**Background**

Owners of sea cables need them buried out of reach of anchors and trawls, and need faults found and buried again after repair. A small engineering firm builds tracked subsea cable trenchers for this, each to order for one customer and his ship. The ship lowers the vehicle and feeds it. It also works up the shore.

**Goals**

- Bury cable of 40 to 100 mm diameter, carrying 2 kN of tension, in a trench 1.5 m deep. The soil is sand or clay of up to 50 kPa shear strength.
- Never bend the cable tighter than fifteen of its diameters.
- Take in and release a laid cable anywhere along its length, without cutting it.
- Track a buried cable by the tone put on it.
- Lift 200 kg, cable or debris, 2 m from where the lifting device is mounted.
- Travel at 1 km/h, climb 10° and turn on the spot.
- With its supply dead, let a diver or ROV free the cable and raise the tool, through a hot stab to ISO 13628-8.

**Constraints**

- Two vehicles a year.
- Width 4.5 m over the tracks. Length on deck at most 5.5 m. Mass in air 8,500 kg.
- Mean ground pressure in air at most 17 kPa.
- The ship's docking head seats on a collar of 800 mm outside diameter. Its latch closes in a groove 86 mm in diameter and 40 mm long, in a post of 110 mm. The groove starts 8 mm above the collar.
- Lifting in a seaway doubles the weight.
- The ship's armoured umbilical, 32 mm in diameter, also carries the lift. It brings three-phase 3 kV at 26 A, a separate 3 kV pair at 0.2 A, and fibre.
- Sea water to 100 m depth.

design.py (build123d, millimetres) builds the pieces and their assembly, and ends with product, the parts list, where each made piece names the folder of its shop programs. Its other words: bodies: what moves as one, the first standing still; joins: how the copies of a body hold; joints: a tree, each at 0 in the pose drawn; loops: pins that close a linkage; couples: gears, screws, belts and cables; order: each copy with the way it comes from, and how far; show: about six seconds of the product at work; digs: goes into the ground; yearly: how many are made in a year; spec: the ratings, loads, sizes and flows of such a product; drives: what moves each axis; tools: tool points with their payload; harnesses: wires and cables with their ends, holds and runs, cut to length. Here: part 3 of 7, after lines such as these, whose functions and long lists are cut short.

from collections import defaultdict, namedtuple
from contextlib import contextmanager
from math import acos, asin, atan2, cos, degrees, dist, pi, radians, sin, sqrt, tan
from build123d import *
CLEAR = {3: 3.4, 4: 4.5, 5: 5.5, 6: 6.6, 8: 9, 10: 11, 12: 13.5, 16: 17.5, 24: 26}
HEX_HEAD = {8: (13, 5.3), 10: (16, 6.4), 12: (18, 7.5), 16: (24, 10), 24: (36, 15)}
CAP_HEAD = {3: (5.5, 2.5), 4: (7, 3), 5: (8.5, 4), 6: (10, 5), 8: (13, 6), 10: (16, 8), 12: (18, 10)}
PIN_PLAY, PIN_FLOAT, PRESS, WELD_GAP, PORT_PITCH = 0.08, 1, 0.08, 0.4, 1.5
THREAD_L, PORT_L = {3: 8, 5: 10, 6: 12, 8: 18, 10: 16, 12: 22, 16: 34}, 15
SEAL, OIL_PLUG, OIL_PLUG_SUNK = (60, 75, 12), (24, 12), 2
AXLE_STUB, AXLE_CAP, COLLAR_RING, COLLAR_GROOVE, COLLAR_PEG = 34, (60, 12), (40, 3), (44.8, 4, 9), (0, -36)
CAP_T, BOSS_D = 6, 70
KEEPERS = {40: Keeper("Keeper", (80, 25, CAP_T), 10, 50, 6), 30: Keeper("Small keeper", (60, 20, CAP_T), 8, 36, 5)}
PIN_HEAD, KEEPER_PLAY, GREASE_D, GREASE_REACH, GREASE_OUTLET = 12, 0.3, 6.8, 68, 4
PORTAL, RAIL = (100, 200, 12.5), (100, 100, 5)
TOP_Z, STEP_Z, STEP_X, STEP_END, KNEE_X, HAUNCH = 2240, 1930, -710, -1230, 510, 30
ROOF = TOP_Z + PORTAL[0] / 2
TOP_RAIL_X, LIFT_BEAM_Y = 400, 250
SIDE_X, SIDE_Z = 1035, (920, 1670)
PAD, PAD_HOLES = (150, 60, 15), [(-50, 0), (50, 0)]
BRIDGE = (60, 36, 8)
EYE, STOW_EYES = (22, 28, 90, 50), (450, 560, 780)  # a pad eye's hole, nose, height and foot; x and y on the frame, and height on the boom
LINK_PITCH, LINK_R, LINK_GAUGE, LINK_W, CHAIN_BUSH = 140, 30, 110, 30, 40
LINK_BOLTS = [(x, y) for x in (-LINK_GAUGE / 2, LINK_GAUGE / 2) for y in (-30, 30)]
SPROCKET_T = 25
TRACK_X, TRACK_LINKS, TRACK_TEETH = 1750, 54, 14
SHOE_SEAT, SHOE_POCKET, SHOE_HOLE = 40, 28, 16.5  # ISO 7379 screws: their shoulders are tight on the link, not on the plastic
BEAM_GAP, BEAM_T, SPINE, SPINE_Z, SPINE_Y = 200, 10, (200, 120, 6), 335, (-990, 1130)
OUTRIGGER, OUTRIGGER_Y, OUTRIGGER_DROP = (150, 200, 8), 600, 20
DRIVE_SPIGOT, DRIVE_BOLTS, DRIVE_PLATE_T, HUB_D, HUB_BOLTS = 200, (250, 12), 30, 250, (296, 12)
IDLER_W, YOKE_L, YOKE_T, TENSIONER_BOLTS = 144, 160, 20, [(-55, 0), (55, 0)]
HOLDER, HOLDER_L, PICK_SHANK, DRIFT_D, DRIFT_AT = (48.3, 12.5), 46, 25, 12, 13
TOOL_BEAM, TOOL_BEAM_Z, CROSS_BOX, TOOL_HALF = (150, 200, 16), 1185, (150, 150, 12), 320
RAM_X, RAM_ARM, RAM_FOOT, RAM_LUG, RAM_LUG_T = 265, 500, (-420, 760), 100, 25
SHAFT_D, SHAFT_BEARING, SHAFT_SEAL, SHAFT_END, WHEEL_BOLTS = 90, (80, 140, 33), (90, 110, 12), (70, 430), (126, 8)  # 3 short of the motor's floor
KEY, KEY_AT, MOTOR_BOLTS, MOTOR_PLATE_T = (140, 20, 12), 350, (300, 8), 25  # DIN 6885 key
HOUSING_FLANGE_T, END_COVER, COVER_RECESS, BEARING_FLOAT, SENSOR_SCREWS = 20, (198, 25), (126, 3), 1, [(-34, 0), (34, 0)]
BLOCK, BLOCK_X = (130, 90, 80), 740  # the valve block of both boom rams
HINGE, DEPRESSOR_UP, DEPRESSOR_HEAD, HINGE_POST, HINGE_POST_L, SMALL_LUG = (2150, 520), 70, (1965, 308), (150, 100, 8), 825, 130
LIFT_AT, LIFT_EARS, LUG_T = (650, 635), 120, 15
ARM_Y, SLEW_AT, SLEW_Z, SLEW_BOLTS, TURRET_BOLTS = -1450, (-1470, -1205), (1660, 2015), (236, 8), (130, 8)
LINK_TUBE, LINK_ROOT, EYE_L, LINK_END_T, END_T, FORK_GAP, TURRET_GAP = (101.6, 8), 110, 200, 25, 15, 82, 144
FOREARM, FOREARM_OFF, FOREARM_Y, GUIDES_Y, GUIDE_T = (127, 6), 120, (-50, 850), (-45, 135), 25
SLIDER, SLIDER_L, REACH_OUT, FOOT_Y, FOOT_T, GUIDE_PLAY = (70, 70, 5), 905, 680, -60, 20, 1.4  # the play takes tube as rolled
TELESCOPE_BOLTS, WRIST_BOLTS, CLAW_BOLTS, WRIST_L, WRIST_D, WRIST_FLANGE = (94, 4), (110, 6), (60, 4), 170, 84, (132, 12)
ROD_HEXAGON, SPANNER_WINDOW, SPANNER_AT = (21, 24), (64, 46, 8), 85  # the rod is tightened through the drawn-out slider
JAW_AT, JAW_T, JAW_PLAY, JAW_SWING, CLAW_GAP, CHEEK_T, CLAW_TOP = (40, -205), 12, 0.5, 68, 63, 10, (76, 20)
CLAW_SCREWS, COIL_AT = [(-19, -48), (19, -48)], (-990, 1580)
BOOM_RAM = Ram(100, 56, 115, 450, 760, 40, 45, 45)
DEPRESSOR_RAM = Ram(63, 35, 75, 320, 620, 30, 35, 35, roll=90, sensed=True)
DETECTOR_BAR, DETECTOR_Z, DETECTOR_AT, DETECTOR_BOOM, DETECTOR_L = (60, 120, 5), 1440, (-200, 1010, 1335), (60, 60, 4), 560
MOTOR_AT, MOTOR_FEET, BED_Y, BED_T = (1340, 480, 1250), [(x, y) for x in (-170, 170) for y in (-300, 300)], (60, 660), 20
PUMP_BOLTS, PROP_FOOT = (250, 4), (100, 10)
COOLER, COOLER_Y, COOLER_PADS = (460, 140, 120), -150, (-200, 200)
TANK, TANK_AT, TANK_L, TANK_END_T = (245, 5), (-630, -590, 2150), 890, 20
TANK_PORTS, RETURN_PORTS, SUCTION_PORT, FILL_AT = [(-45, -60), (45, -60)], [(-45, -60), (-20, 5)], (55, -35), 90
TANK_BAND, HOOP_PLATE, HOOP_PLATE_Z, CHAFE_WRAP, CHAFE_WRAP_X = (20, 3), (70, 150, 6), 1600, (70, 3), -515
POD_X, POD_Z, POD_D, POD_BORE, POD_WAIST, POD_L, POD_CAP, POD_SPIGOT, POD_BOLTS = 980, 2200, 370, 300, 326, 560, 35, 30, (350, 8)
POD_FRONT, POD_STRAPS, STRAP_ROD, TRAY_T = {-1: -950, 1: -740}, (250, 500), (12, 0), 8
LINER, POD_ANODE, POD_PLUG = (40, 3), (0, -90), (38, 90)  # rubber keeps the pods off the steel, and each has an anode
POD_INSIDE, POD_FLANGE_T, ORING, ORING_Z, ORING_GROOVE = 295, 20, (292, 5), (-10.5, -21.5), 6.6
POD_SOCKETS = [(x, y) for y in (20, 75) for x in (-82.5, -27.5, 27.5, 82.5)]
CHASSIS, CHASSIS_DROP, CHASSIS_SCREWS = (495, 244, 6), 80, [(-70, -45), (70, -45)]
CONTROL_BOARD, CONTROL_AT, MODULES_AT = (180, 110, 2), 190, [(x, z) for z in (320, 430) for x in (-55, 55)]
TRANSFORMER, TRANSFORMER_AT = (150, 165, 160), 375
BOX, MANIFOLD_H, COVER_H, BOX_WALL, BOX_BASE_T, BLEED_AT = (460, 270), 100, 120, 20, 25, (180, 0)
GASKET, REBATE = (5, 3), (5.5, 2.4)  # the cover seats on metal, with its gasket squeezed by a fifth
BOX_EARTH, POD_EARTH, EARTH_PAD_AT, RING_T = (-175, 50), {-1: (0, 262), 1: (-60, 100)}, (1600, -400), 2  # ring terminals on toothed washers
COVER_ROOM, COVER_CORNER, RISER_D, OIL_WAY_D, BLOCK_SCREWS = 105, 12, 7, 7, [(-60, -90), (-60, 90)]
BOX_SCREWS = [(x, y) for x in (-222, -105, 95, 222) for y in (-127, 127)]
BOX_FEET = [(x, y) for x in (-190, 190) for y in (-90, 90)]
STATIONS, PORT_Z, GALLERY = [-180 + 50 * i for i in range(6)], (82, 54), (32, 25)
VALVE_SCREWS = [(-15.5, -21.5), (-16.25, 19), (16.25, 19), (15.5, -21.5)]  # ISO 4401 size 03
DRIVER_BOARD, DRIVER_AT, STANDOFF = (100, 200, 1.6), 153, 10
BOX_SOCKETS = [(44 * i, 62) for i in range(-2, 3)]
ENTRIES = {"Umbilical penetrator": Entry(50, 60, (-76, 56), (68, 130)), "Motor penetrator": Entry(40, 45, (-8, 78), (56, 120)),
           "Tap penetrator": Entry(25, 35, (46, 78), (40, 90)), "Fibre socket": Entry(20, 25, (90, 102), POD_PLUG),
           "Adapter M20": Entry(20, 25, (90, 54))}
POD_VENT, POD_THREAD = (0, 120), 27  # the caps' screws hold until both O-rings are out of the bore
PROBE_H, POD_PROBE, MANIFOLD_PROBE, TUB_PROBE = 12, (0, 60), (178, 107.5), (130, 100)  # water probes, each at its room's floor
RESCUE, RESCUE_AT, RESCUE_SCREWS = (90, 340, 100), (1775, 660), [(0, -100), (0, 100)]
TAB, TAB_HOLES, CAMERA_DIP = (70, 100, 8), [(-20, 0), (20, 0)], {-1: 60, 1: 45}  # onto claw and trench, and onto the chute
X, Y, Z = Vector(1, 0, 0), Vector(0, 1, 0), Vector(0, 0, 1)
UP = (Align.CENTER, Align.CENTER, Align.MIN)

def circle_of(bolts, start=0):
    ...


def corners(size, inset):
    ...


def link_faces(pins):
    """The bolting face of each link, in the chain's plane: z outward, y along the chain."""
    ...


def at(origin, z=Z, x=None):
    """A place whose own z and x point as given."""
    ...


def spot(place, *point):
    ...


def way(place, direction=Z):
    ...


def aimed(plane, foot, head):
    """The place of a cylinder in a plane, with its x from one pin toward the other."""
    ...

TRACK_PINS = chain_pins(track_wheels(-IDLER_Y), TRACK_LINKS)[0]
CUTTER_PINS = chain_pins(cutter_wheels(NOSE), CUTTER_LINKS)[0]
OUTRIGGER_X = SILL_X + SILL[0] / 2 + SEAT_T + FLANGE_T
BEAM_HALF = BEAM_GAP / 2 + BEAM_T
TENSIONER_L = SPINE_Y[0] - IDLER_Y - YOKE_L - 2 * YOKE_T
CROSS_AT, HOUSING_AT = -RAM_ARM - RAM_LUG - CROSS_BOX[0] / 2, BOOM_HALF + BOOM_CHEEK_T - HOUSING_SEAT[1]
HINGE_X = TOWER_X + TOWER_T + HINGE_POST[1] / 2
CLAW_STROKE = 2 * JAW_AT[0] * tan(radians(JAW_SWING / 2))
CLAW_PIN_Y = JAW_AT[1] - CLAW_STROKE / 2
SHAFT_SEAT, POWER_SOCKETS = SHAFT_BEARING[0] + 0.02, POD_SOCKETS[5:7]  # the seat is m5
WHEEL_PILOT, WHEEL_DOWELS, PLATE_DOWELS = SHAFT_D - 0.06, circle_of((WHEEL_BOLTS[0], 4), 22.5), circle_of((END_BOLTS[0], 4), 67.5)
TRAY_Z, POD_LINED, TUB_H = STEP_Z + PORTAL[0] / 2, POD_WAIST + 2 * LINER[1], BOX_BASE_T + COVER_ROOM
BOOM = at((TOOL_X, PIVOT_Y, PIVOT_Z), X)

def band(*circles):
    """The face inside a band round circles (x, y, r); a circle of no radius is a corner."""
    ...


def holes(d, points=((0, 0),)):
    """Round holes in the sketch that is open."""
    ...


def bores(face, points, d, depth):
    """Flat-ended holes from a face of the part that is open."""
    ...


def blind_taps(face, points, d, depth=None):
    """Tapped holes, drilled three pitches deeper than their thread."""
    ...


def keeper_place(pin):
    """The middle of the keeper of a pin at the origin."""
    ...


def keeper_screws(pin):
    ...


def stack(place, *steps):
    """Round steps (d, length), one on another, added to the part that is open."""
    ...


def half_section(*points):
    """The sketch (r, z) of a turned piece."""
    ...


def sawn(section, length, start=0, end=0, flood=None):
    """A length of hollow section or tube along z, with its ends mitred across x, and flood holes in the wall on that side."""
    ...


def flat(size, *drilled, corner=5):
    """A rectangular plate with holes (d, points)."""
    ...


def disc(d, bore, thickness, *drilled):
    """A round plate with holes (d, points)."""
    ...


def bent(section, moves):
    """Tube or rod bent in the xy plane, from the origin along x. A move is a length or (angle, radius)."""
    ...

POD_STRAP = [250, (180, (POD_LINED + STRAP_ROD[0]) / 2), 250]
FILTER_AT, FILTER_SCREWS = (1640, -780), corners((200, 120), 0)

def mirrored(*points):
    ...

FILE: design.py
# ---------------------------------------------------------------- reservoir, pressure vessels and boxes
def make_tank_shell():
    with BuildPart() as shell:
        add(sawn(TANK, TANK_L))
        bores(at((0, TANK[0] / 2, FILL_AT), Y), [(0, 0)], 25, 2 * TANK[1])
    return shell.part


def make_tank_band():
    return disc(TANK[0] + WELD_GAP + 2 * TANK_BAND[1], TANK[0] + WELD_GAP, TANK_BAND[0])


def make_fill_boss():
    return disc(50, 24, TANK_END_T)


def tank_end(*ports):
    top = ROOF + PAD[2] - TANK_AT[2]
    with BuildPart() as end:
        with BuildSketch():
            add(band((0, 0, TANK[0] / 2 + 8), (70, top, 0), (-70, top, 0)))
            for d, points in ports:
                holes(d, points)
        extrude(amount=TANK_END_T)
    return end.part


def make_tank_end():
    return tank_end((24, TANK_PORTS))


def make_suction_end():
    return tank_end((24, RETURN_PORTS), (42, [SUCTION_PORT]))


def make_tank_hanger():
    span = TOP_RAIL_X - STEP_X
    return flat((span + 60, 150, 10), (CLEAR[10], corners((span, 100), 0)), (60, [(TANK_AT[0] + FILL_AT - STEP_X - span / 2, 0)]), corner=10)


def make_pod_tube():
    w, r, bore = POD_L / 2, POD_D / 2, POD_BORE / 2  # the seats are 300 H8
    with BuildPart() as tube:
        revolve(half_section(*mirrored((POD_WAIST / 2, w - POD_FLANGE_T), (r, w - POD_FLANGE_T), (r, w - 1), (r - 1, w), (bore + 2, w), (bore, w - 5),
                                       (bore, w - 35), (POD_INSIDE / 2, w - 40))), Axis.Z)
        for s in (-1, 1):
            bores(at((0, 0, s * w), s * Z), circle_of(POD_BOLTS, 22.5), CLEAR[8], POD_FLANGE_T)
    return tube.part


def pod_cap(*sockets):
    """With sockets (d, points), it also carries the chassis, the vent and an anode."""
    r, spigot, groove, w = POD_D / 2, POD_BORE / 2 - 0.05, ORING[0] / 2, ORING_GROOVE / 2
    grooves = [p for z in reversed(ORING_Z) for p in ((spigot, z - w), (groove, z - w), (groove, z + w), (spigot, z + w))]
    with BuildPart() as cap:
        revolve(half_section((0, -POD_SPIGOT), (spigot - 1, -POD_SPIGOT), (spigot, 2 - POD_SPIGOT), *grooves, (spigot, 0), (r, 0),
                             (r, POD_CAP - 5), (r - 5, POD_CAP), (0, POD_CAP)), Axis.Z)
        blind_taps(at((0, 0, 0), -Z), circle_of(POD_BOLTS, 22.5), 8, POD_THREAD)
        for d, points in sockets:
            bores(Pos(Z=POD_CAP), points, d, POD_CAP + POD_SPIGOT)
        if sockets:
            bores(Pos(Z=POD_CAP), [POD_VENT], 14, POD_CAP + POD_SPIGOT)
            blind_taps(at((0, 0, -POD_SPIGOT), -Z, -X), CHASSIS_SCREWS, 8)
            blind_taps(Pos(*POD_ANODE, POD_CAP), PAD_HOLES, 10)
    return cap.part


def make_pod_cap():
    return pod_cap()


def make_control_cap():
    return pod_cap((20, POD_SOCKETS))


def make_power_cap():
    return pod_cap((20, POWER_SOCKETS[:1]), (ENTRIES["Tap penetrator"].d, POWER_SOCKETS[1:]))


def make_pod_strap():
    return bent(STRAP_ROD, POD_STRAP)


def make_pod_liner():
    return disc(POD_LINED, POD_WAIST, LINER[0])


CHASSIS_LIP, CHASSIS_BEND = 55, 9
CONTROL_POSTS = [(x, CONTROL_AT + y) for x, y in corners(CONTROL_BOARD, 5)]
MODULE_SCREWS = [(x, y + s * 42) for x, y in MODULES_AT for s in (-1, 1)]


def make_chassis():
    length, width, t = CHASSIS
    with BuildPart() as chassis:  # slides out with the cap, and ends 5 short of the other; its edges rest in the tube
        with BuildSketch(Plane.YZ):
            Polygon((0, 0), (length, 0), (length, t), (t, t), (t, CHASSIS_LIP), (0, CHASSIS_LIP), align=None)
            fillet(vertices().sort_by_distance((t, t))[0], CHASSIS_BEND)
            fillet(vertices().sort_by_distance((0, 0))[0], CHASSIS_BEND + t)
        extrude(amount=width / 2, both=True)
        bores(at((0, 0, CHASSIS_DROP), -Y), CHASSIS_SCREWS, CLEAR[8], t)
        bores(Pos(Z=t), CONTROL_POSTS, 3, t)
        bores(Pos(Z=t), MODULE_SCREWS, 4, t)
        bores(Pos(Z=t), [*POD_EARTH.values(), POD_PROBE], 6, t)
    return chassis.part


def oil_ways(x):
    """The T and P drillings of the valve at x, which slant away from A and B: mouth and end."""
    return [(Vector(x + s * 10.4, 0, MANIFOLD_H), Vector(x + s * 27, -s * (GALLERY[0] - 4), GALLERY[1])) for s in (-1, 1)]


WORK_PORTS = list(zip((-8.8, 8.7), PORT_Z))


def make_manifold():
    top = Pos(Z=MANIFOLD_H)
    with BuildPart() as block:
        Box(*BOX, MANIFOLD_H, align=UP)
        for s in (-1, 1):  # the pressure gallery at -y and the tank gallery at +y, with M24 x 1.5 ports
            end = at((s * BOX[0] / 2, 0, GALLERY[1]), s * X)
            bores(end, [(-GALLERY[0], 0), (GALLERY[0], 0)], 24 - PORT_PITCH, BOX[0] / 2)
            bores(end, [(-GALLERY[0], 0), (GALLERY[0], 0)], 24, PORT_L)
        for y, z in WORK_PORTS:  # A and B, with M14 x 1.5 ports
            side = at((0, -BOX[1] / 2, z), -Y)
            bores(top, [(x, y) for x in STATIONS], RISER_D, MANIFOLD_H - z)
            bores(side, [(x, 0) for x in STATIONS], 14 - PORT_PITCH, BOX[1] / 2 + y + RISER_D / 4)
            bores(side, [(x, 0) for x in STATIONS], 14, PORT_L)
        for mouth, end in (drilling for x in STATIONS for drilling in oil_ways(x)):
            bores(at(mouth, mouth - end) * Pos(Z=2), [(0, 0)], OIL_WAY_D, (mouth - end).length + 2)
        blind_taps(top, [(x + u, v) for x in STATIONS for u, v in VALVE_SCREWS], 5)
        blind_taps(top, [(DRIVER_AT + x, y) for x, y in corners(DRIVER_BOARD, 5)], 3)
        blind_taps(top, BOX_SCREWS, 8)
        blind_taps(top, [MANIFOLD_PROBE], 6)
        blind_taps(at((0, 0, 0), -Z), BOX_FEET, 10)
    return block.part


BOX_BOND = at((-BOX[0] / 2, 90, BOX_BASE_T / 2), -X)


def box_room(wider=0):
    """Length, width and corner radius inside a box's cover."""
    return BOX[0] - 2 * (BOX_WALL - wider), BOX[1] - 2 * (BOX_WALL - wider), COVER_CORNER + wider


def make_box_gasket():
    with BuildPart() as gasket:
        with BuildSketch():
            RectangleRounded(*box_room(GASKET[0]))
            RectangleRounded(*box_room(), mode=Mode.SUBTRACT)
        extrude(amount=GASKET[1])
    return gasket.part


def make_box_cover():
    with BuildPart() as cover:
        Box(*BOX, COVER_H, align=UP)
        for wider, depth in (REBATE, (0, COVER_ROOM)):
            with BuildSketch():
                RectangleRounded(*box_room(wider))
            extrude(amount=depth, mode=Mode.SUBTRACT)
        bores(Pos(Z=COVER_H), BOX_SCREWS, CLEAR[8], COVER_H)
        bores(Pos(Z=COVER_H), [BLEED_AT], 20, COVER_H - COVER_ROOM)
        bores(at((BOX[0] / 2, 0, 0), X), BOX_SOCKETS, 20, BOX_WALL)
    return cover.part


def make_termination_box():
    with BuildPart() as tub:  # penetrators and terminals stay put, and lie open under the lid
        Box(*BOX, TUB_H, align=UP)
        for wider, depth in (REBATE, (0, COVER_ROOM)):
            with BuildSketch(Plane.XY.offset(TUB_H)):
                RectangleRounded(*box_room(wider))
            extrude(amount=-depth, mode=Mode.SUBTRACT)
        for entry in ENTRIES.values():
            bores(at((BOX[0] / 2, 0, 0), X), [entry.at], entry.d, BOX_WALL)
        blind_taps(Pos(Z=TUB_H), BOX_SCREWS, 8)
        blind_taps(Pos(Z=BOX_BASE_T), [*BLOCK_SCREWS, BOX_EARTH, TUB_PROBE], 6)
        blind_taps(BOX_BOND, [(0, 0)], 10)
        blind_taps(at((0, 0, 0), -Z), BOX_FEET, 10)
    return tub.part


def make_termination_lid():
    return flat((*BOX, COVER_H - COVER_ROOM), (CLEAR[8], BOX_SCREWS), (20, [BLEED_AT]), corner=0)


def make_control_board():
    return flat(CONTROL_BOARD, (3.2, corners(CONTROL_BOARD, 5)), corner=0)


def make_valve_driver_board():
    return flat(DRIVER_BOARD, (3.2, corners(DRIVER_BOARD, 5)), corner=0)


# ---------------------------------------------------------------- standard parts
def shank(d, length):
    return half_section((0, -length), (d / 2 - 0.6, -length), (d / 2, 0.6 - length), (d / 2, 0), (0, 0))


def make_bolt(d, length):
    flats, height = HEX_HEAD[d]
    with BuildPart() as bolt:
        revolve(shank(d, length), Axis.Z)
        with BuildSketch():
            RegularPolygon(flats / 2, 6, major_radius=False)
        extrude(amount=height)
    return bolt.part


def make_screw(d, length):
    head, key = CAP_HEAD[d]
    with BuildPart() as screw:
        revolve(shank(d, length), Axis.Z)
        Cylinder(head / 2, d, align=UP)
        with BuildSketch(Plane.XY.offset(d)):
            RegularPolygon(key / 2, 6, major_radius=False)
        extrude(amount=-0.55 * d, mode=Mode.SUBTRACT)
    return screw.part


def make_shoulder_screw():
    with BuildPart() as screw:
        revolve(shank(12, 18), Axis.Z)
        stack(Pos(), (16, SHOE_SEAT), (24, 11))
        with BuildSketch(Plane.XY.offset(SHOE_SEAT + 11)):
            RegularPolygon(4, 6, major_radius=False)
        extrude(amount=-6.6, mode=Mode.SUBTRACT)
    return screw.part


def make_nut():
    with BuildPart() as nut:
        with BuildSketch():
            RegularPolygon(HEX_HEAD[12][0] / 2, 6, major_radius=False)
            holes(12)
        extrude(amount=10.8)
        add(disc(16.9, 12, 14.4))
    return nut.part


def make_washer():
    return disc(30, 17, 3)


def make_standoff():
    with BuildPart() as standoff:
        with BuildSketch():
            RegularPolygon(2.75, 6, major_radius=False)
        extrude(amount=STANDOFF)
        stack(Pos(Z=-6), (3, 6))
        bores(Pos(Z=STANDOFF), [(0, 0)], 3, 7)
    return standoff.part


def make_dowel(d, length):
    with BuildPart() as dowel:
        Cylinder(d / 2, length, align=UP)
        chamfer(dowel.edges().filter_by(GeomType.CIRCLE), d / 10)
    return dowel.part


def make_grease_nipple():
    with BuildPart() as nipple:
        with BuildSketch():
            RegularPolygon(4.5, 6, major_radius=False)
        extrude(amount=3)
        stack(Pos(Z=-7), (8, 7))
        Hole(1)
    return nipple.part


def make_hub_compensator():
    with BuildPart() as plug:  # the sea reaches its diaphragm through a filter in the socket's floor
        revolve(shank(*OIL_PLUG), Axis.Z)
        stack(at((0, 0, -OIL_PLUG[1]), -Z), (OIL_PLUG[0] - 3, 5))
        with BuildSketch():
            RegularPolygon(6, 6, major_radius=False)
        extrude(amount=-4, mode=Mode.SUBTRACT)
    return plug.part


def make_collar_screw():
    with BuildPart() as screw:
        revolve(shank(8, YOKE_T), Axis.Z)
        stack(at((0, 0, -YOKE_T), -Z), (5.5, 4))
        with BuildSketch():
            RegularPolygon(2, 6, major_radius=False)
        extrude(amount=-5, mode=Mode.SUBTRACT)
    return screw.part


def make_shaft_key():
    with BuildPart() as key:
        with BuildSketch():
            SlotOverall(*KEY[:2])
        extrude(amount=KEY[2])
    return key.part


def cassette_seal(bore, outside, width):
    """Its lips run inside it, on a stainless sleeve of its own, behind a labyrinth."""
    with BuildPart() as seal:
        revolve(half_section((bore / 2, -width), (outside / 2 + 0.02, -width), (outside / 2 + 0.02, 0), (bore / 2, 0)), Axis.Z)
    return seal.part


def make_hub_seal():
    return cassette_seal(*SEAL)


def make_shaft_seal():
    return cassette_seal(WHEEL_PILOT, *SHAFT_SEAL[1:])


def make_o_ring(bore, cord):
    with BuildPart() as ring:
        Torus((bore + cord) / 2, cord / 2)
    return ring.part


def bearing_ring(outside, bore):
    with BuildPart() as ring:
        add(disc(outside, bore, SHAFT_BEARING[2]))
        chamfer(ring.edges().filter_by(GeomType.CIRCLE), 1.5)
    return ring.part


def make_bearing_inner_ring():
    return bearing_ring(112, SHAFT_BEARING[0])


def make_bearing_outer_ring():
    return bearing_ring(SHAFT_BEARING[1], 112.1)


def chain(pins):
    """A closed crawler chain: two rows of links on bushes and pins, tapped for shoes or carrier plates."""
    with BuildSketch() as row:
        line = Polygon(*pins, align=None, mode=Mode.PRIVATE).clean()
        add(offset(line, LINK_R, mode=Mode.PRIVATE))
        add(offset(line, -LINK_R, kind=Kind.INTERSECTION, mode=Mode.PRIVATE), mode=Mode.SUBTRACT)
        holes(26, [(Vector(a) + Vector(b)) / 2 for a, b in zip(pins, pins[1:] + pins[:1])])
    with BuildPart() as loop:
        for s in (-1, 1):
            extrude(Pos(Z=s * LINK_GAUGE / 2) * row.sketch, LINK_W / 2, both=True)
        with Locations(*pins):
            Cylinder(CHAIN_BUSH / 2, LINK_GAUGE + LINK_W + 8)
        with Locations(*(face * Pos(*p, -26) for face in link_faces(pins) for p in LINK_BOLTS)):
            Cylinder(6, 26, align=UP, mode=Mode.SUBTRACT)
    return loop.part


def make_track_chain():
    return chain(TRACK_PINS)


def make_cutter_chain():
    return chain(CUTTER_PINS)


def make_pick():
    r = PICK_SHANK / 2 + 0.02
    with BuildPart() as pick:  # a puller's fork takes the groove in its collar
        revolve(half_section((0, -30), (r - 1, -30), (r, -29), (r, 0), (21, 0), (21, 4), (15, 5), (15, 11), (19, 11), (19, 15), (14, 21),
                             (11, 36), (6, 40), (0, 50)), Axis.Z)
    return pick.part


def make_anode():
    with BuildPart() as anode:
        with BuildSketch():
            SlotOverall(200, 70)
        extrude(amount=35, taper=12)
        with Locations(*((*p, 35) for p in PAD_HOLES)):
            CounterBoreHole(CLEAR[10] / 2, 16, 25)
    return anode.part


# ---------------------------------------------------------------- hydraulic and electric units
STUB = 25


def stubs(ports, d=20):
    """Hose fittings or cable glands on the unit that is open; a port is the place of its mouth."""
    with Locations(*(port * Pos(Z=-STUB - 10) for port in ports)):
        Cylinder(d / 2, STUB + 10, align=UP)


def ram_neck(ram):
    return ram.pin + (20 if ram.bore > 80 else 12)


def ram_ports(ram):
    """A and B, and the socket of a stroke transducer."""
    return [Rot(X=ram.roll) * at((ram_neck(ram) + x, ram.tube / 2 + 25 + STUB, 0), Y) for x in (45, 85, 125)[:2 + ram.sensed]]


def ram_eye(ram, x, toward, width):
    with BuildPart() as eye:
        with Locations((x, 0)):
            Cylinder(ram.pin - 2, width)
        stack(at((x, 0, 0), toward * X), (min(ram.rod, width - 2), ram_neck(ram) + 1))
        with Locations((x, 0)):
            Cylinder(ram.pin / 2 + 0.05, width, mode=Mode.SUBTRACT)
    return eye.part


def make_barrel(ram):
    neck, r = ram_neck(ram), ram.tube / 2
    front = ram.closed - neck - 8
    with BuildPart() as barrel:
        stack(at((neck, 0, 0), X), (ram.tube, front - neck))
        chamfer(barrel.edges().filter_by(GeomType.CIRCLE), 3)
        with Locations(Rot(X=ram.roll) * Pos(neck + 25, r + 7.5)):  # port block
            Box(40 * len(ram_ports(ram)), 35, 34, align=(Align.MIN, Align.CENTER, Align.CENTER))
        stack(Rot(X=ram.roll) * at((neck + 100, r + 3, 0), X), (12, front - neck - 160))  # pipe to the rod's side
        bores(at((front - 60, 0, 0), X), [(0, 0)], ram.bore, front - neck - 90)
        bores(at((front, 0, 0), X), [(0, 0)], ram.rod + 0.1, 60)
        add(ram_eye(ram, 0, 1, ram.foot))
        stubs(ram_ports(ram))
    return barrel.part


def make_rod(ram):
    neck = ram_neck(ram)
    with BuildPart() as rod:
        stack(at((neck + 30, 0, 0), X), (ram.bore - 0.1, ram.closed - ram.stroke - 2 * neck - 98), (ram.rod, ram.stroke + 68))
        add(ram_eye(ram, ram.closed, -1, ram.head))
    return rod.part

# A and B of the boom's valve block: from the valve, to the right ram and to the left one
BLOCK_PORTS = {"valve": [at((x, BLOCK[1] / 2 + STUB, 55), Y) for x in (-16, -48)], 1: [at((x, BLOCK[1] / 2 + STUB, 55), Y) for x in (16, 48)],
               -1: [at((BLOCK[0] / 2 + STUB, y, 60), X) for y in (15, -15)]}


def make_boom_valve_block():
    with BuildPart() as block:
        Box(*BLOCK, align=UP)
        stubs(sum(BLOCK_PORTS.values(), []))
        with Locations(*((*p, BLOCK[2]) for p in PAD_HOLES)):
            CounterBoreHole(CLEAR[10] / 2, 9, BLOCK[2] - 12)
    return block.part


COOLER_SCREWS = [(COOLER_PADS[k] + PAD_HOLES[k][0], 0) for k in (0, 1)]
COOLER_PORTS = [at((205 - STUB, 45, COOLER[2] + 40), -X), at((-205, COOLER[1] / 2 + STUB, 70), Y)]


def make_oil_cooler():
    with BuildPart() as cooler:
        add(flat((COOLER[0] + 80, PAD[1], 10), (CLEAR[10], COOLER_SCREWS)))
        with Locations(*((s * (COOLER[0] / 2 - 25), 0) for s in (-1, 1))):
            Box(50, *COOLER[1:], align=UP)
        for y, z in ((y, z) for y in (-46, 0, 46) for z in (42, 92)):  # finned tubes
            stack(at((50 - COOLER[0] / 2, y, z), X), (40, COOLER[0] - 100))
        stack(Pos(205, 45, COOLER[2]), (38, 60))  # the inlet's elbow
        stubs(COOLER_PORTS, 30)
    return cooler.part


def make_screw_in_compensator(d, height):
    with BuildPart() as unit:
        with BuildSketch():
            RegularPolygon(11, 6, major_radius=False)
        extrude(amount=12)
        stack(Pos(Z=-12), (14, 24), (d, height))
        fillet(unit.edges().sort_by(Axis.Z)[-1], 6)
    return unit.part


DRIVE_PORTS = [at((*p, -290 - STUB), -Z) for p in ((-25, 0), (25, 0), (0, -55), (0, 55))]  # A, B, speed pickup and case drain
GEAR_OIL_PORT = at((-98, 0, -235), -X)


def make_final_drive_case():
    with BuildPart() as case:
        stack(Pos(Z=-290), (170, 155), (DRIVE_SPIGOT - 0.05, 25), (290, 64), (120, 150))
        bores(at((0, 0, -BEAM_HALF), -Z), circle_of(DRIVE_BOLTS), 16, 30)
        stubs(DRIVE_PORTS)
        stubs([GEAR_OIL_PORT], 30)
        bores(GEAR_OIL_PORT, [(0, 0)], 14, PORT_L)
    return case.part


def make_final_drive_hub():
    with BuildPart() as hub:
        stack(Pos(Z=-45.9), (330, 45.9 - SPROCKET_T / 2), (HUB_D, 160), (HUB_D - 30, 10))
        bores(at((0, 0, -46), -Z), [(0, 0)], 120.1, 150.1)
        bores(Pos(Z=-SPROCKET_T / 2), circle_of(HUB_BOLTS), 16, 28)
    return hub.part


def make_tensioner():
    with BuildPart() as unit:
        stack(Pos(), (140, 25), (70, 70), (130, TENSIONER_L - 120), (140, 25))
        bores(at((0, 0, 0), -Z), TENSIONER_BOLTS, 12, 24)
        bores(Pos(Z=TENSIONER_L), TENSIONER_BOLTS, 12, 24)
    return unit.part


CUTTER_PORTS = [Rot(Z=135) * at((130 + STUB, 0, z), X) for z in (100, 165)]
CUTTER_DRAIN = at((-130 - STUB, 0, 130), -X)


def make_cutter_motor_case():
    with BuildPart() as case:
        stack(Pos(Z=-10), (119.95, 10), (340, 25), (260, 175))
        bores(Pos(Z=25), circle_of(MOTOR_BOLTS, 22.5), CLEAR[16], 25)
        bores(at((0, 0, -10), -Z), [(0, 0)], 95, 10)
        bores(at((0, 0, -0.1), -Z), [(0, 0)], 105.1, 168.2)  # its own bearings locate the rotor
        stubs(CUTTER_PORTS, 48)
        stubs([CUTTER_DRAIN])
    return case.part


def make_cutter_motor_rotor():
    with BuildPart() as rotor:
        with BuildSketch():
            Circle(52.5)
            holes(SHAFT_END[0])
            Rectangle(SHAFT_END[0] + 2 * 4.9, KEY[1], mode=Mode.SUBTRACT)
        extrude(amount=158)
        stack(Pos(Z=158), (105, 10))
    return rotor.part


SENSOR_GLAND = at((0, -25 - STUB, 14), -Y)


def make_angle_sensor():
    with BuildPart() as sensor:
        stack(Pos(), (84, 6), (52, 16))
        bores(Pos(Z=6), SENSOR_SCREWS, CLEAR[6], 6)
        stubs([SENSOR_GLAND], 12)
    return sensor.part


SLEW_PORTS = [Rot(Z=90) * at((95 + STUB, 0, z), X) for z in (120, 165)]
SLEW_H = SLEW_Z[1] - SLEW_Z[0]


def make_slew_case():
    with BuildPart() as case:
        stack(Pos(), (265, 20), (190, SLEW_H - 50))
        bores(Pos(Z=20), circle_of(SLEW_BOLTS, 22.5), CLEAR[12], 20)
        bores(Pos(Z=SLEW_H - 30), [(0, 0)], 120.1, 250)
        stubs(SLEW_PORTS)
    return case.part


def make_slew_output():
    with BuildPart() as output:
        stack(Pos(Z=SLEW_H - 280), (120, 250.2), (175, 29.8), (60, 10))
        bores(Pos(Z=SLEW_H), circle_of(TURRET_BOLTS), 16, 26)
    return output.part


WRIST_PORTS = [Rot(Z=150) * at((WRIST_D / 2 + STUB, 0, z), X) for z in (-85, -110)]


def make_wrist_case():
    with BuildPart() as case:
        stack(at((0, 0, 0), -Z), WRIST_FLANGE, (WRIST_D, WRIST_L - 30 - WRIST_FLANGE[1]))
        bores(Pos(), circle_of(WRIST_BOLTS), CLEAR[12], WRIST_FLANGE[1])
        bores(at((0, 0, 30 - WRIST_L), -Z), [(0, 0)], 40.1, 100)
        stubs(WRIST_PORTS, 14)
    return case.part


def make_wrist_output():
    with BuildPart() as output:
        stack(Pos(Z=-WRIST_L), (WRIST_D, 29.8), (40, 100.2))
        bores(at((0, 0, -WRIST_L), -Z), circle_of(CLAW_BOLTS, 45), 12, 24)
    return output.part


TELESCOPE_PORTS = [at((0, 32 + STUB, z), Y) for z in (50, 85)]
TELESCOPE_ROD = FOREARM_Y[1] + END_T - FOOT_Y


def make_telescope_barrel():
    with BuildPart() as barrel:
        stack(Pos(Z=-REACH_OUT - 140), (50, REACH_OUT + 140), (116, 12), (70, 115))
        fillet(barrel.edges().sort_by(Axis.Z)[-1], 20)
        bores(Pos(Z=12), circle_of(TELESCOPE_BOLTS, 45), CLEAR[8], 12)
        bores(Pos(Z=-40), [(0, 0)], 40, REACH_OUT + 40)
        bores(Pos(Z=-40), [(0, 0)], 25.1, REACH_OUT + 100)
        stubs(TELESCOPE_PORTS, 16)
    return barrel.part


def make_telescope_rod():
    with BuildPart() as rod:
        stack(at((0, 0, -40), -Z), (39.9, 40), (25, TELESCOPE_ROD - 80), (16, FOOT_T - 1))
        with BuildSketch(Plane.XY.offset(SPANNER_AT - TELESCOPE_ROD)):
            Circle(ROD_HEXAGON[0])
            RegularPolygon(ROD_HEXAGON[0] / 2, 6, major_radius=False, mode=Mode.SUBTRACT)
        extrude(amount=ROD_HEXAGON[1] / 2, both=True, mode=Mode.SUBTRACT)
    return rod.part


CLAW_PORTS = [at((28 + STUB, y, 0), X) for y in (-50, -75)]


def make_claw_barrel():
    with BuildPart() as block:
        with Locations((0, -83)):
            Box(56, 98, CLAW_GAP)
        bores(at((0, -40, 0), Y), [(0, 0)], 40, CLAW_STROKE + 20)
        bores(at((0, -40, 0), Y), [(0, 0)], 20.1, 100)
        for s in (-1, 1):
            bores(Pos(Z=s * (CLAW_GAP / 2 - 6) + 6), CLAW_SCREWS, 8, 12)
        with Locations(*(port * Pos(Z=-STUB) for port in CLAW_PORTS)):
            Cylinder(7, STUB, align=UP)
    return block.part


def make_claw_rod():
    top, tang = -40 - CLAW_STROKE, 40
    with BuildPart() as rod:
        with BuildSketch():
            add(band((0, CLAW_PIN_Y, 17), (8, CLAW_PIN_Y + tang, 0), (-8, CLAW_PIN_Y + tang, 0)))
            holes(16, [(0, CLAW_PIN_Y)])
        extrude(amount=(JAW_T - JAW_PLAY) / 2, both=True)
        stack(at((0, top, 0), -Y), (39.9, 20), (20, top - CLAW_PIN_Y - 20 - tang))
    return rod.part


DETECTOR_PORTS = [at((-38 - STUB, 0, z), -X) for z in (-260, -220)]
DETECTOR_SCREWS = at((0, DETECTOR_Z - DETECTOR_BAR[0] / 2 - PAD[2] - DETECTOR_AT[2] - 15, -140), -Y)


def make_detector_case():
    with BuildPart() as case:
        stack(Pos(Z=-300), (76, 280))
        with Locations(DETECTOR_SCREWS * Pos(Z=-15)):
            Box(130, 60, 15, align=UP)
            Box(40, 60, 30, align=UP)
        bores(DETECTOR_SCREWS, PAD_HOLES, CLEAR[10], 15)
        bores(Pos(Z=-20), [(0, 0)], 40.1, 150)
        stubs(DETECTOR_PORTS, 16)
    return case.part


def make_detector_output():
    with BuildPart() as output:
        stack(at((0, 0, 0), -Z), (72, 19.8), (40, 150.2))
        bores(Pos(), circle_of((50, 4), 45), 10, 18)
    return output.part


COIL_GLAND = at((0, 130, STUB), Z)


def make_search_coil():
    with BuildPart() as coil:
        with BuildSketch(Plane.XZ.offset(80)):
            add(band((-55, -120, 15), (70, -120, 15), (70, -15, 15), (-30, -15, 15)))
        extrude(amount=-260)
        bores(Pos(), [(0, -55), (0, 55)], 8, 16)
        stubs([COIL_GLAND], 16)
    return coil.part


ARM_COIL_GLAND = at((-125 - STUB, 0, 25), -X)


def make_arm_coil():
    with BuildPart() as coil:
        Cylinder(125, 60, align=UP)
        fillet(coil.edges().sort_by(Axis.Z)[-1], 8)
        bores(at((0, 0, 0), -Z), TAB_HOLES, 8, 16)
        stubs([ARM_COIL_GLAND], 14)
    return coil.part


MOTOR_GLAND = at((0, -40, 240), -Y)
MOTOR_VENT = at((190 + STUB, -380, 0), X)
MOTOR_SOLE = SIDE_Z[0] + RAIL[0] / 2 + BED_T - MOTOR_AT[2]


def make_electric_motor():
    with BuildPart() as motor:
        stack(at((0, -450, 0), Y), (420, 40), (380, 820), (420, 40))
        with Locations(*((0, y, MOTOR_SOLE) for y in (-300, 300))):
            Box(400, 90, 150, align=UP)
        with Locations((0, MOTOR_GLAND.position.Y + 90, 215)):  # terminal box
            Box(180, 180, 110)
        bores(at((0, 0, MOTOR_SOLE), -Z), MOTOR_FEET, 16, 30)
        bores(at((0, -450, 0), -Y), circle_of(PUMP_BOLTS, 45), 16, 30)
        bores(at((0, -450, 0), -Y), [(0, 0)], 160, 12)
        bores(at((0, -450, 0), -Y), [(0, 0)], 75.1, 870)
        bores(at((0, -280, 0), -Y), [(0, 0)], 202, 560)
        bores(MOTOR_GLAND, [(0, 0)], ENTRIES["Motor penetrator"].d, BOX_WALL + 3)
        stubs([MOTOR_VENT], 16)
    return motor.part


def make_electric_motor_rotor():
    with BuildPart() as rotor:
        stack(at((0, 0, -13), -Z), (75, 157.2), (200, 559.6), (75, 140))
        with BuildSketch():
            Circle(22.5)
            Rectangle(26.3, 14, align=(Align.MIN, Align.CENTER))
        extrude(amount=-75, mode=Mode.SUBTRACT)
    return rotor.part


# Cutter loop A and B, service pressure, suction
PUMP_PORTS = [at((-95 - STUB, 0, z), -X) for z in (100, 170)] + [at((0, 80 + STUB, z), Y) for z in (285, 375)]
PUMP_DRAINS = [Rot(Z=turn) * at((-80 - STUB, 0, z), -X) for z, turn in ((290, 0), (390, 17))] + [at((95 + STUB, 0, 130), X)]
SWASH_GLAND = at((0, 125 + STUB, 160), Y)


def make_pump():
    with BuildPart() as pump:
        stack(Pos(Z=-10), (159.95, 10), (290, 25), (190, 225), (160, 190))
        with Locations((0, 100, 130)):  # swash control
            Box(90, 50, 110)
        bores(Pos(Z=25), circle_of(PUMP_BOLTS, 45), CLEAR[16], 25)
        bores(at((0, 0, -10), -Z), [(0, 0)], 45.05, 420)
        for z in (60, 275):
            bores(at((0, 0, z), -Z), [(0, 0)], 96, 110)
        stubs(PUMP_PORTS, 48)
        stubs(PUMP_DRAINS, 30)
        stubs([SWASH_GLAND], 14)
    return pump.part


def make_pump_shaft():
    with BuildPart() as shaft:  # with its key and both cylinder barrels
        stack(Pos(Z=-70), (44.95, 130.1), (95, 109.8), (44.95, 105.2), (95, 109.8), (44.95, 24))
        with Locations((21.5, 0, -42)):
            Box(9, 13.95, 50)
    return shaft.part


FILTER_PORTS = [at((0, 110 + STUB, -150), Y), at((-130 - STUB, 0, -190), -X)]


def make_filter():
    with BuildPart() as unit:
        with Locations((0, 0, -115)):
            Box(260, 220, 230)
        fillet(unit.edges().filter_by(Axis.Z), 30)
        stack(at((-20, 0, -230), -Z), (60, 60))
        bores(Pos(), FILTER_SCREWS, 10, 24)
        stubs(FILTER_PORTS, 30)
    return unit.part


def instrument(d, height, port, crown=8, fitting=16):
    """A round unit that stands on an instrument tab."""
    with BuildPart() as unit:
        stack(Pos(), (min(d, 64), 22), (d, height))
        fillet(unit.edges().sort_by(Axis.Z)[-1], crown)
        bores(at((0, 0, 0), -Z), TAB_HOLES, 8, 16)
        stubs([port], fitting)
    return unit.part


SIDE_PORT = {name: at((d / 2 + STUB, 0, 50), X) for name, d in (("Compensator", 230), ("Small compensator", 150), ("Sonar", 110), ("Beacon", 64))}
SIDE_PORT |= {"Lamp": at((32 + STUB, 15, 68), X), "Camera": at((32 + STUB, 15, 68), X), "Pan and tilt camera": at((0, 70 + STUB, 50), Y)}


LEVEL_PORT = {"Compensator": Pos(Z=80) * SIDE_PORT["Compensator"], "Small compensator": Pos(Z=152 + STUB)}


def make_compensator():
    with BuildPart() as unit:
        add(instrument(230, 275, SIDE_PORT["Compensator"], fitting=30))
        stubs([LEVEL_PORT["Compensator"]], 16)
    return unit.part


def make_small_compensator():
    with BuildPart() as unit:
        add(instrument(150, 130, SIDE_PORT["Small compensator"]))
        stubs([LEVEL_PORT["Small compensator"]], 16)
    return unit.part


def make_sonar():
    return instrument(110, 100, SIDE_PORT["Sonar"], 25)


def make_beacon():
    return instrument(64, 220, SIDE_PORT["Beacon"], 25)


def looker(*steps):
    """A lamp or camera on its foot, looking along -y."""
    with BuildPart() as unit:
        Box(60, 40, 45, align=UP)
        stack(at((0, 40, 68), -Y), *steps)
        bores(at((0, 40 - sum(length for _, length in steps), 68), -Y), [(0, 0)], steps[-1][0] - 16, 5)
        bores(at((0, 0, 0), -Z), TAB_HOLES, 8, 16)
        stubs([SIDE_PORT["Lamp"]], 16)
    return unit.part


def make_lamp():
    return looker((64, 90), (100, 45))


def make_camera():
    return looker((70, 150), (82, 25))


def make_pan_and_tilt_camera():
    with BuildPart() as unit:
        stack(Pos(), (140, 80))
        with Locations((0, 0, 80)):
            Box(200, 130, 130, align=UP)
        for x in (-50, 50):
            stack(at((x, -65, 150), -Y), (76, 50))
            bores(at((x, -115, 150), -Y), [(0, 0)], 58, 5)
        bores(at((0, 0, 0), -Z), TAB_HOLES, 8, 16)
        stubs([SIDE_PORT["Pan and tilt camera"]], 16)
    return unit.part


VALVE_SOCKET = (0, 0, 62)


def make_valve():
    with BuildPart() as valve:
        Box(46, 66, 42, align=UP)
        stack(at((0, -105, 23), Y), (36, 210))
        Box(18, 26, VALVE_SOCKET[2], align=UP)
        bores(Pos(Z=42), VALVE_SCREWS, CLEAR[5], 42)
    return valve.part


def make_connector(wall, d=20, nose=STUB):
    """A bulkhead socket or penetrator, screwed into a wall."""
    with BuildPart() as socket:
        with BuildSketch():
            RegularPolygon(d / 2 + 5, 6, major_radius=False)
        extrude(amount=d / 2)
        stack(Pos(Z=-wall), (d, wall), (d + 3, nose))
    return socket.part


def make_penetrator(name, wall=BOX_WALL):
    return make_connector(wall, ENTRIES[name].d, ENTRIES[name].nose)


def make_plug(name):
    """The plug of that socket, with its locking sleeve."""
    d, nose, _, (outside, length) = ENTRIES[name]
    with BuildPart() as plug:
        stack(Pos(Z=d / 2), (outside, length - d / 2))
        bores(Pos(Z=nose), [(0, 0)], d + 3, nose)
        chamfer(plug.edges().sort_by(Axis.Z)[-1], 4)
    return plug.part


ELBOW_MOUTH = at((0, -55, ENTRIES["Motor penetrator"].plug[1]), -Y)


def make_elbow_plug():
    with BuildPart() as plug:
        add(make_plug("Motor penetrator"))
        stack(ELBOW_MOUTH * Rot(X=180), (34, 20), (50, 65))
        fillet(plug.edges().sort_by(Axis.Y)[-1], 1.5)
    return plug.part


def make_water_probe(reach=0):
    """Its electrodes stand at its foot, or at the tip of a stem that reaches so far down."""
    with BuildPart() as probe:
        with BuildSketch():
            RegularPolygon(5, 6, major_radius=False)
        extrude(amount=PROBE_H)
        stack(at((0, 0, 0), -Z), (6, 8))
        if reach:
            stack(at((0, 0, 0), -Z), (4, reach))
    return probe.part


def make_pod_vent():
    with BuildPart() as vent:
        add(make_blanking_plug(14))
        stack(Pos(Z=8), (14, 8), (17, 8))
    return vent.part


def make_blanking_plug(d=20):
    with BuildPart() as plug:
        with BuildSketch():
            RegularPolygon(d / 2 + 2, 6, major_radius=False)
        extrude(amount=8)
        stack(Pos(Z=-14), (d, 14))
    return plug.part


ADAPTER_BORE, ADAPTER_L = {14: 7, 20: 7, 24: 12}, {14: STUB, 20: STUB, 24: 36}


def make_adapter(d):
    with BuildPart() as adapter:
        with BuildSketch():
            RegularPolygon(d / 2 + 2.5, 6, major_radius=False)
        extrude(amount=10)
        stack(Pos(Z=-12), (d, 12 + ADAPTER_L[d]))
        Hole(ADAPTER_BORE[d] / 2)
    return adapter.part


BANJO_RUN, BANJO_BRANCH = Pos(Z=2 * STUB), at((0, 40, 22), Y, Z)


def make_banjo(d):
    """A hollow screw with a hose's nipple on its head, through a ring with a branch."""
    with BuildPart() as banjo:
        with BuildSketch(Plane.XY.offset(32)):
            RegularPolygon(d / 2 + 2.5, 6, major_radius=False)
        extrude(amount=8)
        stack(Pos(Z=-12), (d, 12), (d + 12, 32), (d, BANJO_RUN.position.Z - 32))
        stubs([BANJO_BRANCH], 14)
    return banjo.part


PADDLES = {"depressor": -135, "boom": -55, "claw": 25}
RESCUE_PORTS = {name: Pos(0, y, RESCUE[2] + STUB) for name, y in (*PADDLES.items(), ("return", 137))} | {"claw": at((0, RESCUE[1] / 2 + STUB, 60), Y)}


def make_rescue_panel():
    with BuildPart() as panel:
        Box(*RESCUE, align=UP)
        outboard = at((RESCUE[0] / 2, 0, RESCUE[2] / 2), X)
        for y in PADDLES.values():
            stack(outboard * Pos(y, 0), (24, 12))
            with Locations(outboard * Pos(y, 0, 12)):
                Box(10, 70, 40, align=UP)
        stack(outboard * Pos(115, 0), (70, 20), (35, 25), (60, 10))
        stubs(RESCUE_PORTS.values(), 16)
        bores(at((0, 0, 0), -Z), RESCUE_SCREWS, 10, 20)
    return panel.part


SUCTION_MOUTH = Pos(Z=110)


def make_suction_valve():
    with BuildPart() as valve:
        with BuildSketch():
            RegularPolygon(30, 6, major_radius=False)
        extrude(amount=80)
        stack(Pos(Z=-18), (42, 18 + SUCTION_MOUTH.position.Z))
        stack(at((25, 0, 40), X), (26, 15), (12, 14))  # the stem
    return valve.part


def make_terminal_block():
    with BuildPart() as block:
        Box(50, 200, 8, align=UP)
        Box(50, 150, 60, align=UP)
        bores(Pos(Z=8), [(0, -90), (0, 90)], CLEAR[6], 8)
    return block.part


def make_module(height):
    with BuildPart() as module:
        Box(80, 96, 3, align=UP)
        Box(80, 70, height, align=UP)
        bores(Pos(Z=3), [(0, -42), (0, 42)], CLEAR[4], 3)
    return module.part


def make_transformer():
    with BuildPart() as unit:
        with Locations((0, TRANSFORMER_AT)):
            Box(160, 215, 3, align=UP)
            Box(*TRANSFORMER, align=UP)
        bores(Pos(Z=3), TRANSFORMER_SCREWS, CLEAR[4], 3)
    return unit.part


TRANSFORMER_SCREWS = [p for p in MODULE_SCREWS if abs(p[1] - TRANSFORMER_AT) > 50]

# ---------------------------------------------------------------- where each copy goes, in the order of assembly
PLACES, BODIES, JOINS, ORDER = defaultdict(list), {"frame": []}, [], []
JOINTS, LOOPS, COUPLES, DRIVES = [], [], [], []
BENCHES = [(ORDER, "frame")]
# How far the pieces and groups come that have a long way in
TRAVEL = {"Side rail": 260, "Side post": 120, "Top rail": 120, "Lift beam": 120, "Tie bar": 150, "Tool beam": 220, "Step post": 150,
          "Motor bed": 500, "Right shelf": 800, "Left shelf": 620, "Anode": 80, "Idler axle": 230, "Roller axle": 210, "Nose axle": 260,
          "Final drive case": 60, "Track sprocket": 180, "@shoe": 600, "Pump": 80, "Oil cooler": 300, "Boom side": 240, "Tower": 130,
          "Hinge tower": 130, "Cutter sprocket": 420, "Cutter shaft": 590, "Cutter motor case": 175, "Ram bracket": 150, "Hanger shim": 240,
          "Nose wheel": 120, "Cable roller": 350, "Torque box": 480, "Depressor arm": 80, "Hinge boss": 100, "Lift plate": 120, "Side key": 500, "Hinge pin": 150,
          "Turret pin": 195, "Fork pin": 160, "Crank pin": 130, "Ram pin": 100, "Pin cap": 20, "Keeper": 8, "Small keeper": 8,
          "Boom ram pin": 115, "Jaw pin": 85, "Jaw spacer": 80,
          "Shoulder boss": 140, "Stow collar": 200, "Slide guide": 230, "Telescope barrel": 950, "Hood": 350, "Pod strap": 430, "Cable roller axle": 350,
          "Shoulder screw": 80, "Bend stiffener": 70, "Crown flange": 170, "Boom barrel": 150, "Depressor barrel": 120, "Shoulder barrel": 160,
          "Elbow barrel": 80, "Pod probe": 75, "Detector case": 100, "Tank band": 470,
          "@yoke": 640, "@idler": 240, "@roller": 130, "@track unit": 300, "@power unit": 1400, "@reservoir": 300, "@trunnion": 310,
          "@hanger": 245, "@nose": 320, "@cutter": 3000, "@trough": 120, "@cable roller": 480, "@depressor": 2500, "@upper link": 260,
          "@slider": 915, "@jaws": 230, "@forearm": 200, "@pod": 200, "@control cap": 560, "@power cap": 560, "@docking ring": 620,
          "@tool box cover": 100, "@arm box cover": 100, "@docking frame": 900, "@termination": 400}


@contextmanager
def bench(name=None, body=None):
    """What is fitted inside belongs to that body and, with a name, is built aside as a group."""
    steps, outer = BENCHES[-1]
    if name:
        steps.append({"group": name, "steps": []})
    BENCHES.append((steps[-1]["steps"] if name else steps, body or outer))
    yield
    BENCHES.pop()


def step(copies, side=None, then=(), **how):
    """A step of the order: the copies come from that side, after the moves under then if they have to get round something."""
    name = copies[0].rpartition("-")[0] or copies[0].rstrip(" 0123456789").replace("left ", "").replace("right ", "")
    travel = int(name.rpartition("x")[2]) + 2 if name.startswith(("Bolt M", "Screw M")) else TRAVEL.get(name, 50)
    if side is not None:
        how |= {"path": [side * travel, *then]} if then else {"from": side, "travel": travel}
    BENCHES[-1][0].append({"put": copies, **how})


def copy(name, place, body=None, **joins):
    PLACES[name].append(place)
    this = f"{name}-{len(PLACES[name])}"
    BODIES.setdefault(body or BENCHES[-1][1], []).append(this)
    JOINS.extend([this, other, kind] for kind, others in joins.items() for other in ([others] if isinstance(others, str) else others))
    return this


def fit(name, place, side=None, then=(), **joins):
    """One copy, put in from that side."""
    this = copy(name, place, **joins)
    step([this], side, then)
    return this


def fit_all(name, places, then=(), **joins):
    """Copies that each come in along their own z."""
    sides = defaultdict(list)
    copies = [copy(name, place, **joins) for place in places]
    for this, place in zip(copies, places):
        sides[tuple(round(v, 6) + 0 for v in way(place))].append(this)
    for side, together in sides.items():
        step(together, Vector(side), then)
    return copies


def fasten(name, face, points=((0, 0),), then=()):
    return fit_all(name, [face * Pos(*p) for p in points], then)


def place_of(this):
    name, _, number = this.rpartition("-")
    return PLACES[name][int(number) - 1]


def outward(plane, s, z, point=(0, 0)):
    """The face at z on side s of a plane, looking away from it."""
    return plane * at((*point, s * z), s * Z)


def hinge(name, on, place, sense=1, **more):
    JOINTS.append({"name": name, "type": "hinge", "on": on, "moves": name, "at": place.position, "axis": way(place) * sense, **more})


def unit(fixed, moving, place, side, body, **joins):
    """A bought unit of two parts."""
    both = [copy(fixed, place), copy(moving, place, body, **joins)]
    step(both, side)
    return both


def drive(joint, by, rated, peak, speed, brake=True):
    DRIVES.append({"joint": joint, "by": by, "rated": rated, "peak": peak, "speed": speed, "brake": brake})


def fit_capped_pin(name, place, grip, small=False, side=1):
    """A pin from that side, and a cap screwed to each end."""
    fit(name, place, way(place) * side)
    end = (grip + PIN_FLOAT) / 2
    for s in (side, -side):
        fit("Small pin cap" if small else "Pin cap", outward(place, s, end), way(place) * s)
        fasten("Screw M8x20" if small else "Bolt M12x25", outward(place, s, end + CAP_T))


def fit_pin(name, place, d, grip, turn=0, side=1, then=()):
    """A pin from that side, and its keeper, which slides into the slot; then is the keeper's way to there."""
    place = place * Rot(Z=turn) * Rot(Y=90 - 90 * side)
    seat = place * Pos(Z=grip / 2) * keeper_place(d)
    fit(name, place, way(place))
    fit(KEEPERS[d].name, seat, way(place, -Y), then)
    fasten({10: "Bolt M10x20", 8: "Screw M8x20"}[KEEPERS[d].screw], seat * Pos(Z=CAP_T), keeper_screws(d))
    fasten("Grease nipple", place * Pos(Z=grip / 2 + PIN_HEAD))


def fit_bushes(hub, place, width, fill=None):
    """With a place to fill it, the hub is sealed."""
    fit_all("Bush", [outward(place, s, width / 2 - (SEAL[2] + 2 if fill else 0)) for s in (-1, 1)], press=hub)
    if fill:
        fit_all("Hub seal", [outward(place, s, width / 2 - 1) for s in (-1, 1)], press=hub)
        fasten("Hub compensator", place * fill * Pos(Z=-OIL_PLUG_SUNK))


def fit_axle(name, place):
    """A stepped axle through its hub, and a collar pressed onto each stub."""
    axle = fit(name, place, X)
    fit_all("End collar", [outward(place, s, BEAM_GAP / 2) for s in (-1, 1)], press=axle)


def fit_axle_caps(places, grip):
    faces = [outward(place, s, grip / 2) for place in places for s in (-1, 1)]
    fit_all("Axle cap", faces)
    fit_all("Bolt M12x30", [face * Pos(Z=AXLE_CAP[1]) for face in faces])


def fit_ram(name, piece, ram, plane, foot, head, on, works, side, then=(), **joint):
    """A cylinder between two bodies: its barrel swings on the first, and its rod closes the loop on the second."""
    place, out = aimed(plane, foot, head), round((head - foot).length - ram.closed, 6)
    both = [copy(f"{piece} barrel", place, f"{name} barrel"), copy(f"{piece} rod", place * Pos(out, 0), f"{name} rod")]
    step(both, side, then)
    hinge(f"{name} barrel", on, place)
    JOINTS.append({"name": f"{name} rod", "type": "slide", "on": f"{name} barrel", "moves": f"{name} rod", "at": head,
                   "axis": way(place, X), "range": [-out, ram.stroke - out], **joint})
    LOOPS.append({"between": [f"{name} rod", works], "at": head, "axis": way(plane)})
    return both


SIDES = {-1: "left", 1: "right"}
OUTRIGGER_Z = SPINE_Z + (TRACK_X - BEAM_HALF - OUTRIGGER_X) * tan(radians(OUTRIGGER_DROP))
RAM_LUGS = [s * (RAM_X + k * (BOOM_RAM.foot + 1 + RAM_LUG_T) / 2) for k in (-1, 1) for s in (-1, 1)]
SMALL_LUGS = [s * (DEPRESSOR_RAM.foot + 1 + LUG_T) / 2 for s in (-1, 1)]
INSTRUMENTS, TIES = [], {}


def tab(name, host, foot, out, up=Z, then=(), dip=0):
    """A tab welded to the frame for an instrument, which is fitted after painting. One that hangs may look down by so many degrees."""
    slope = out * cos(radians(dip)) - Z * sin(radians(dip))
    up = up * cos(radians(dip)) - out * sin(radians(dip))
    place = at(Vector(foot) + slope * TAB[1] + (out * sin(radians(dip)) - up) * TAB[2] / 2, up, up.cross(slope))
    fit("Instrument tab", place, out, weld=host)
    turned = "compensator" in name.lower() and way(place, X).X * foot[0] > 0
    INSTRUMENTS.append((name, place * Rot(Z=180 * turned), slope, then))


def bridge(name, host, foot, out, along, radius=18, then=()):
    """A welded bridge to which a bundle of that radius is tied."""
    out, along = Vector(out).normalized(), Vector(along).normalized()
    this = fit("Tie bridge", at(foot, along.cross(out), along), out, then, weld=host)
    TIES[name] = {"tie": this, "at": Vector(foot) + out * (BRIDGE[1] + radius), "along": along}


def pad_eye(host, foot, out, pull):
    """A welded eye that lies in the plane of its pull."""
    across = out.cross(pull).normalized()
    fit("Pad eye", at(foot + out * EYE[2], across, out.cross(across)), out, weld=host)


# On deck a chain between two eyes stows the boom, with 23 kN.
LASHING = [Vector(*STOW_EYES[:2], TOP_Z - PORTAL[0] / 2), spot(BOOM, CROSS_AT + HINGE_POST[0] / 2, CROSS_BOX[1] / 2 + STOW_EYES[2], HINGE_X)]
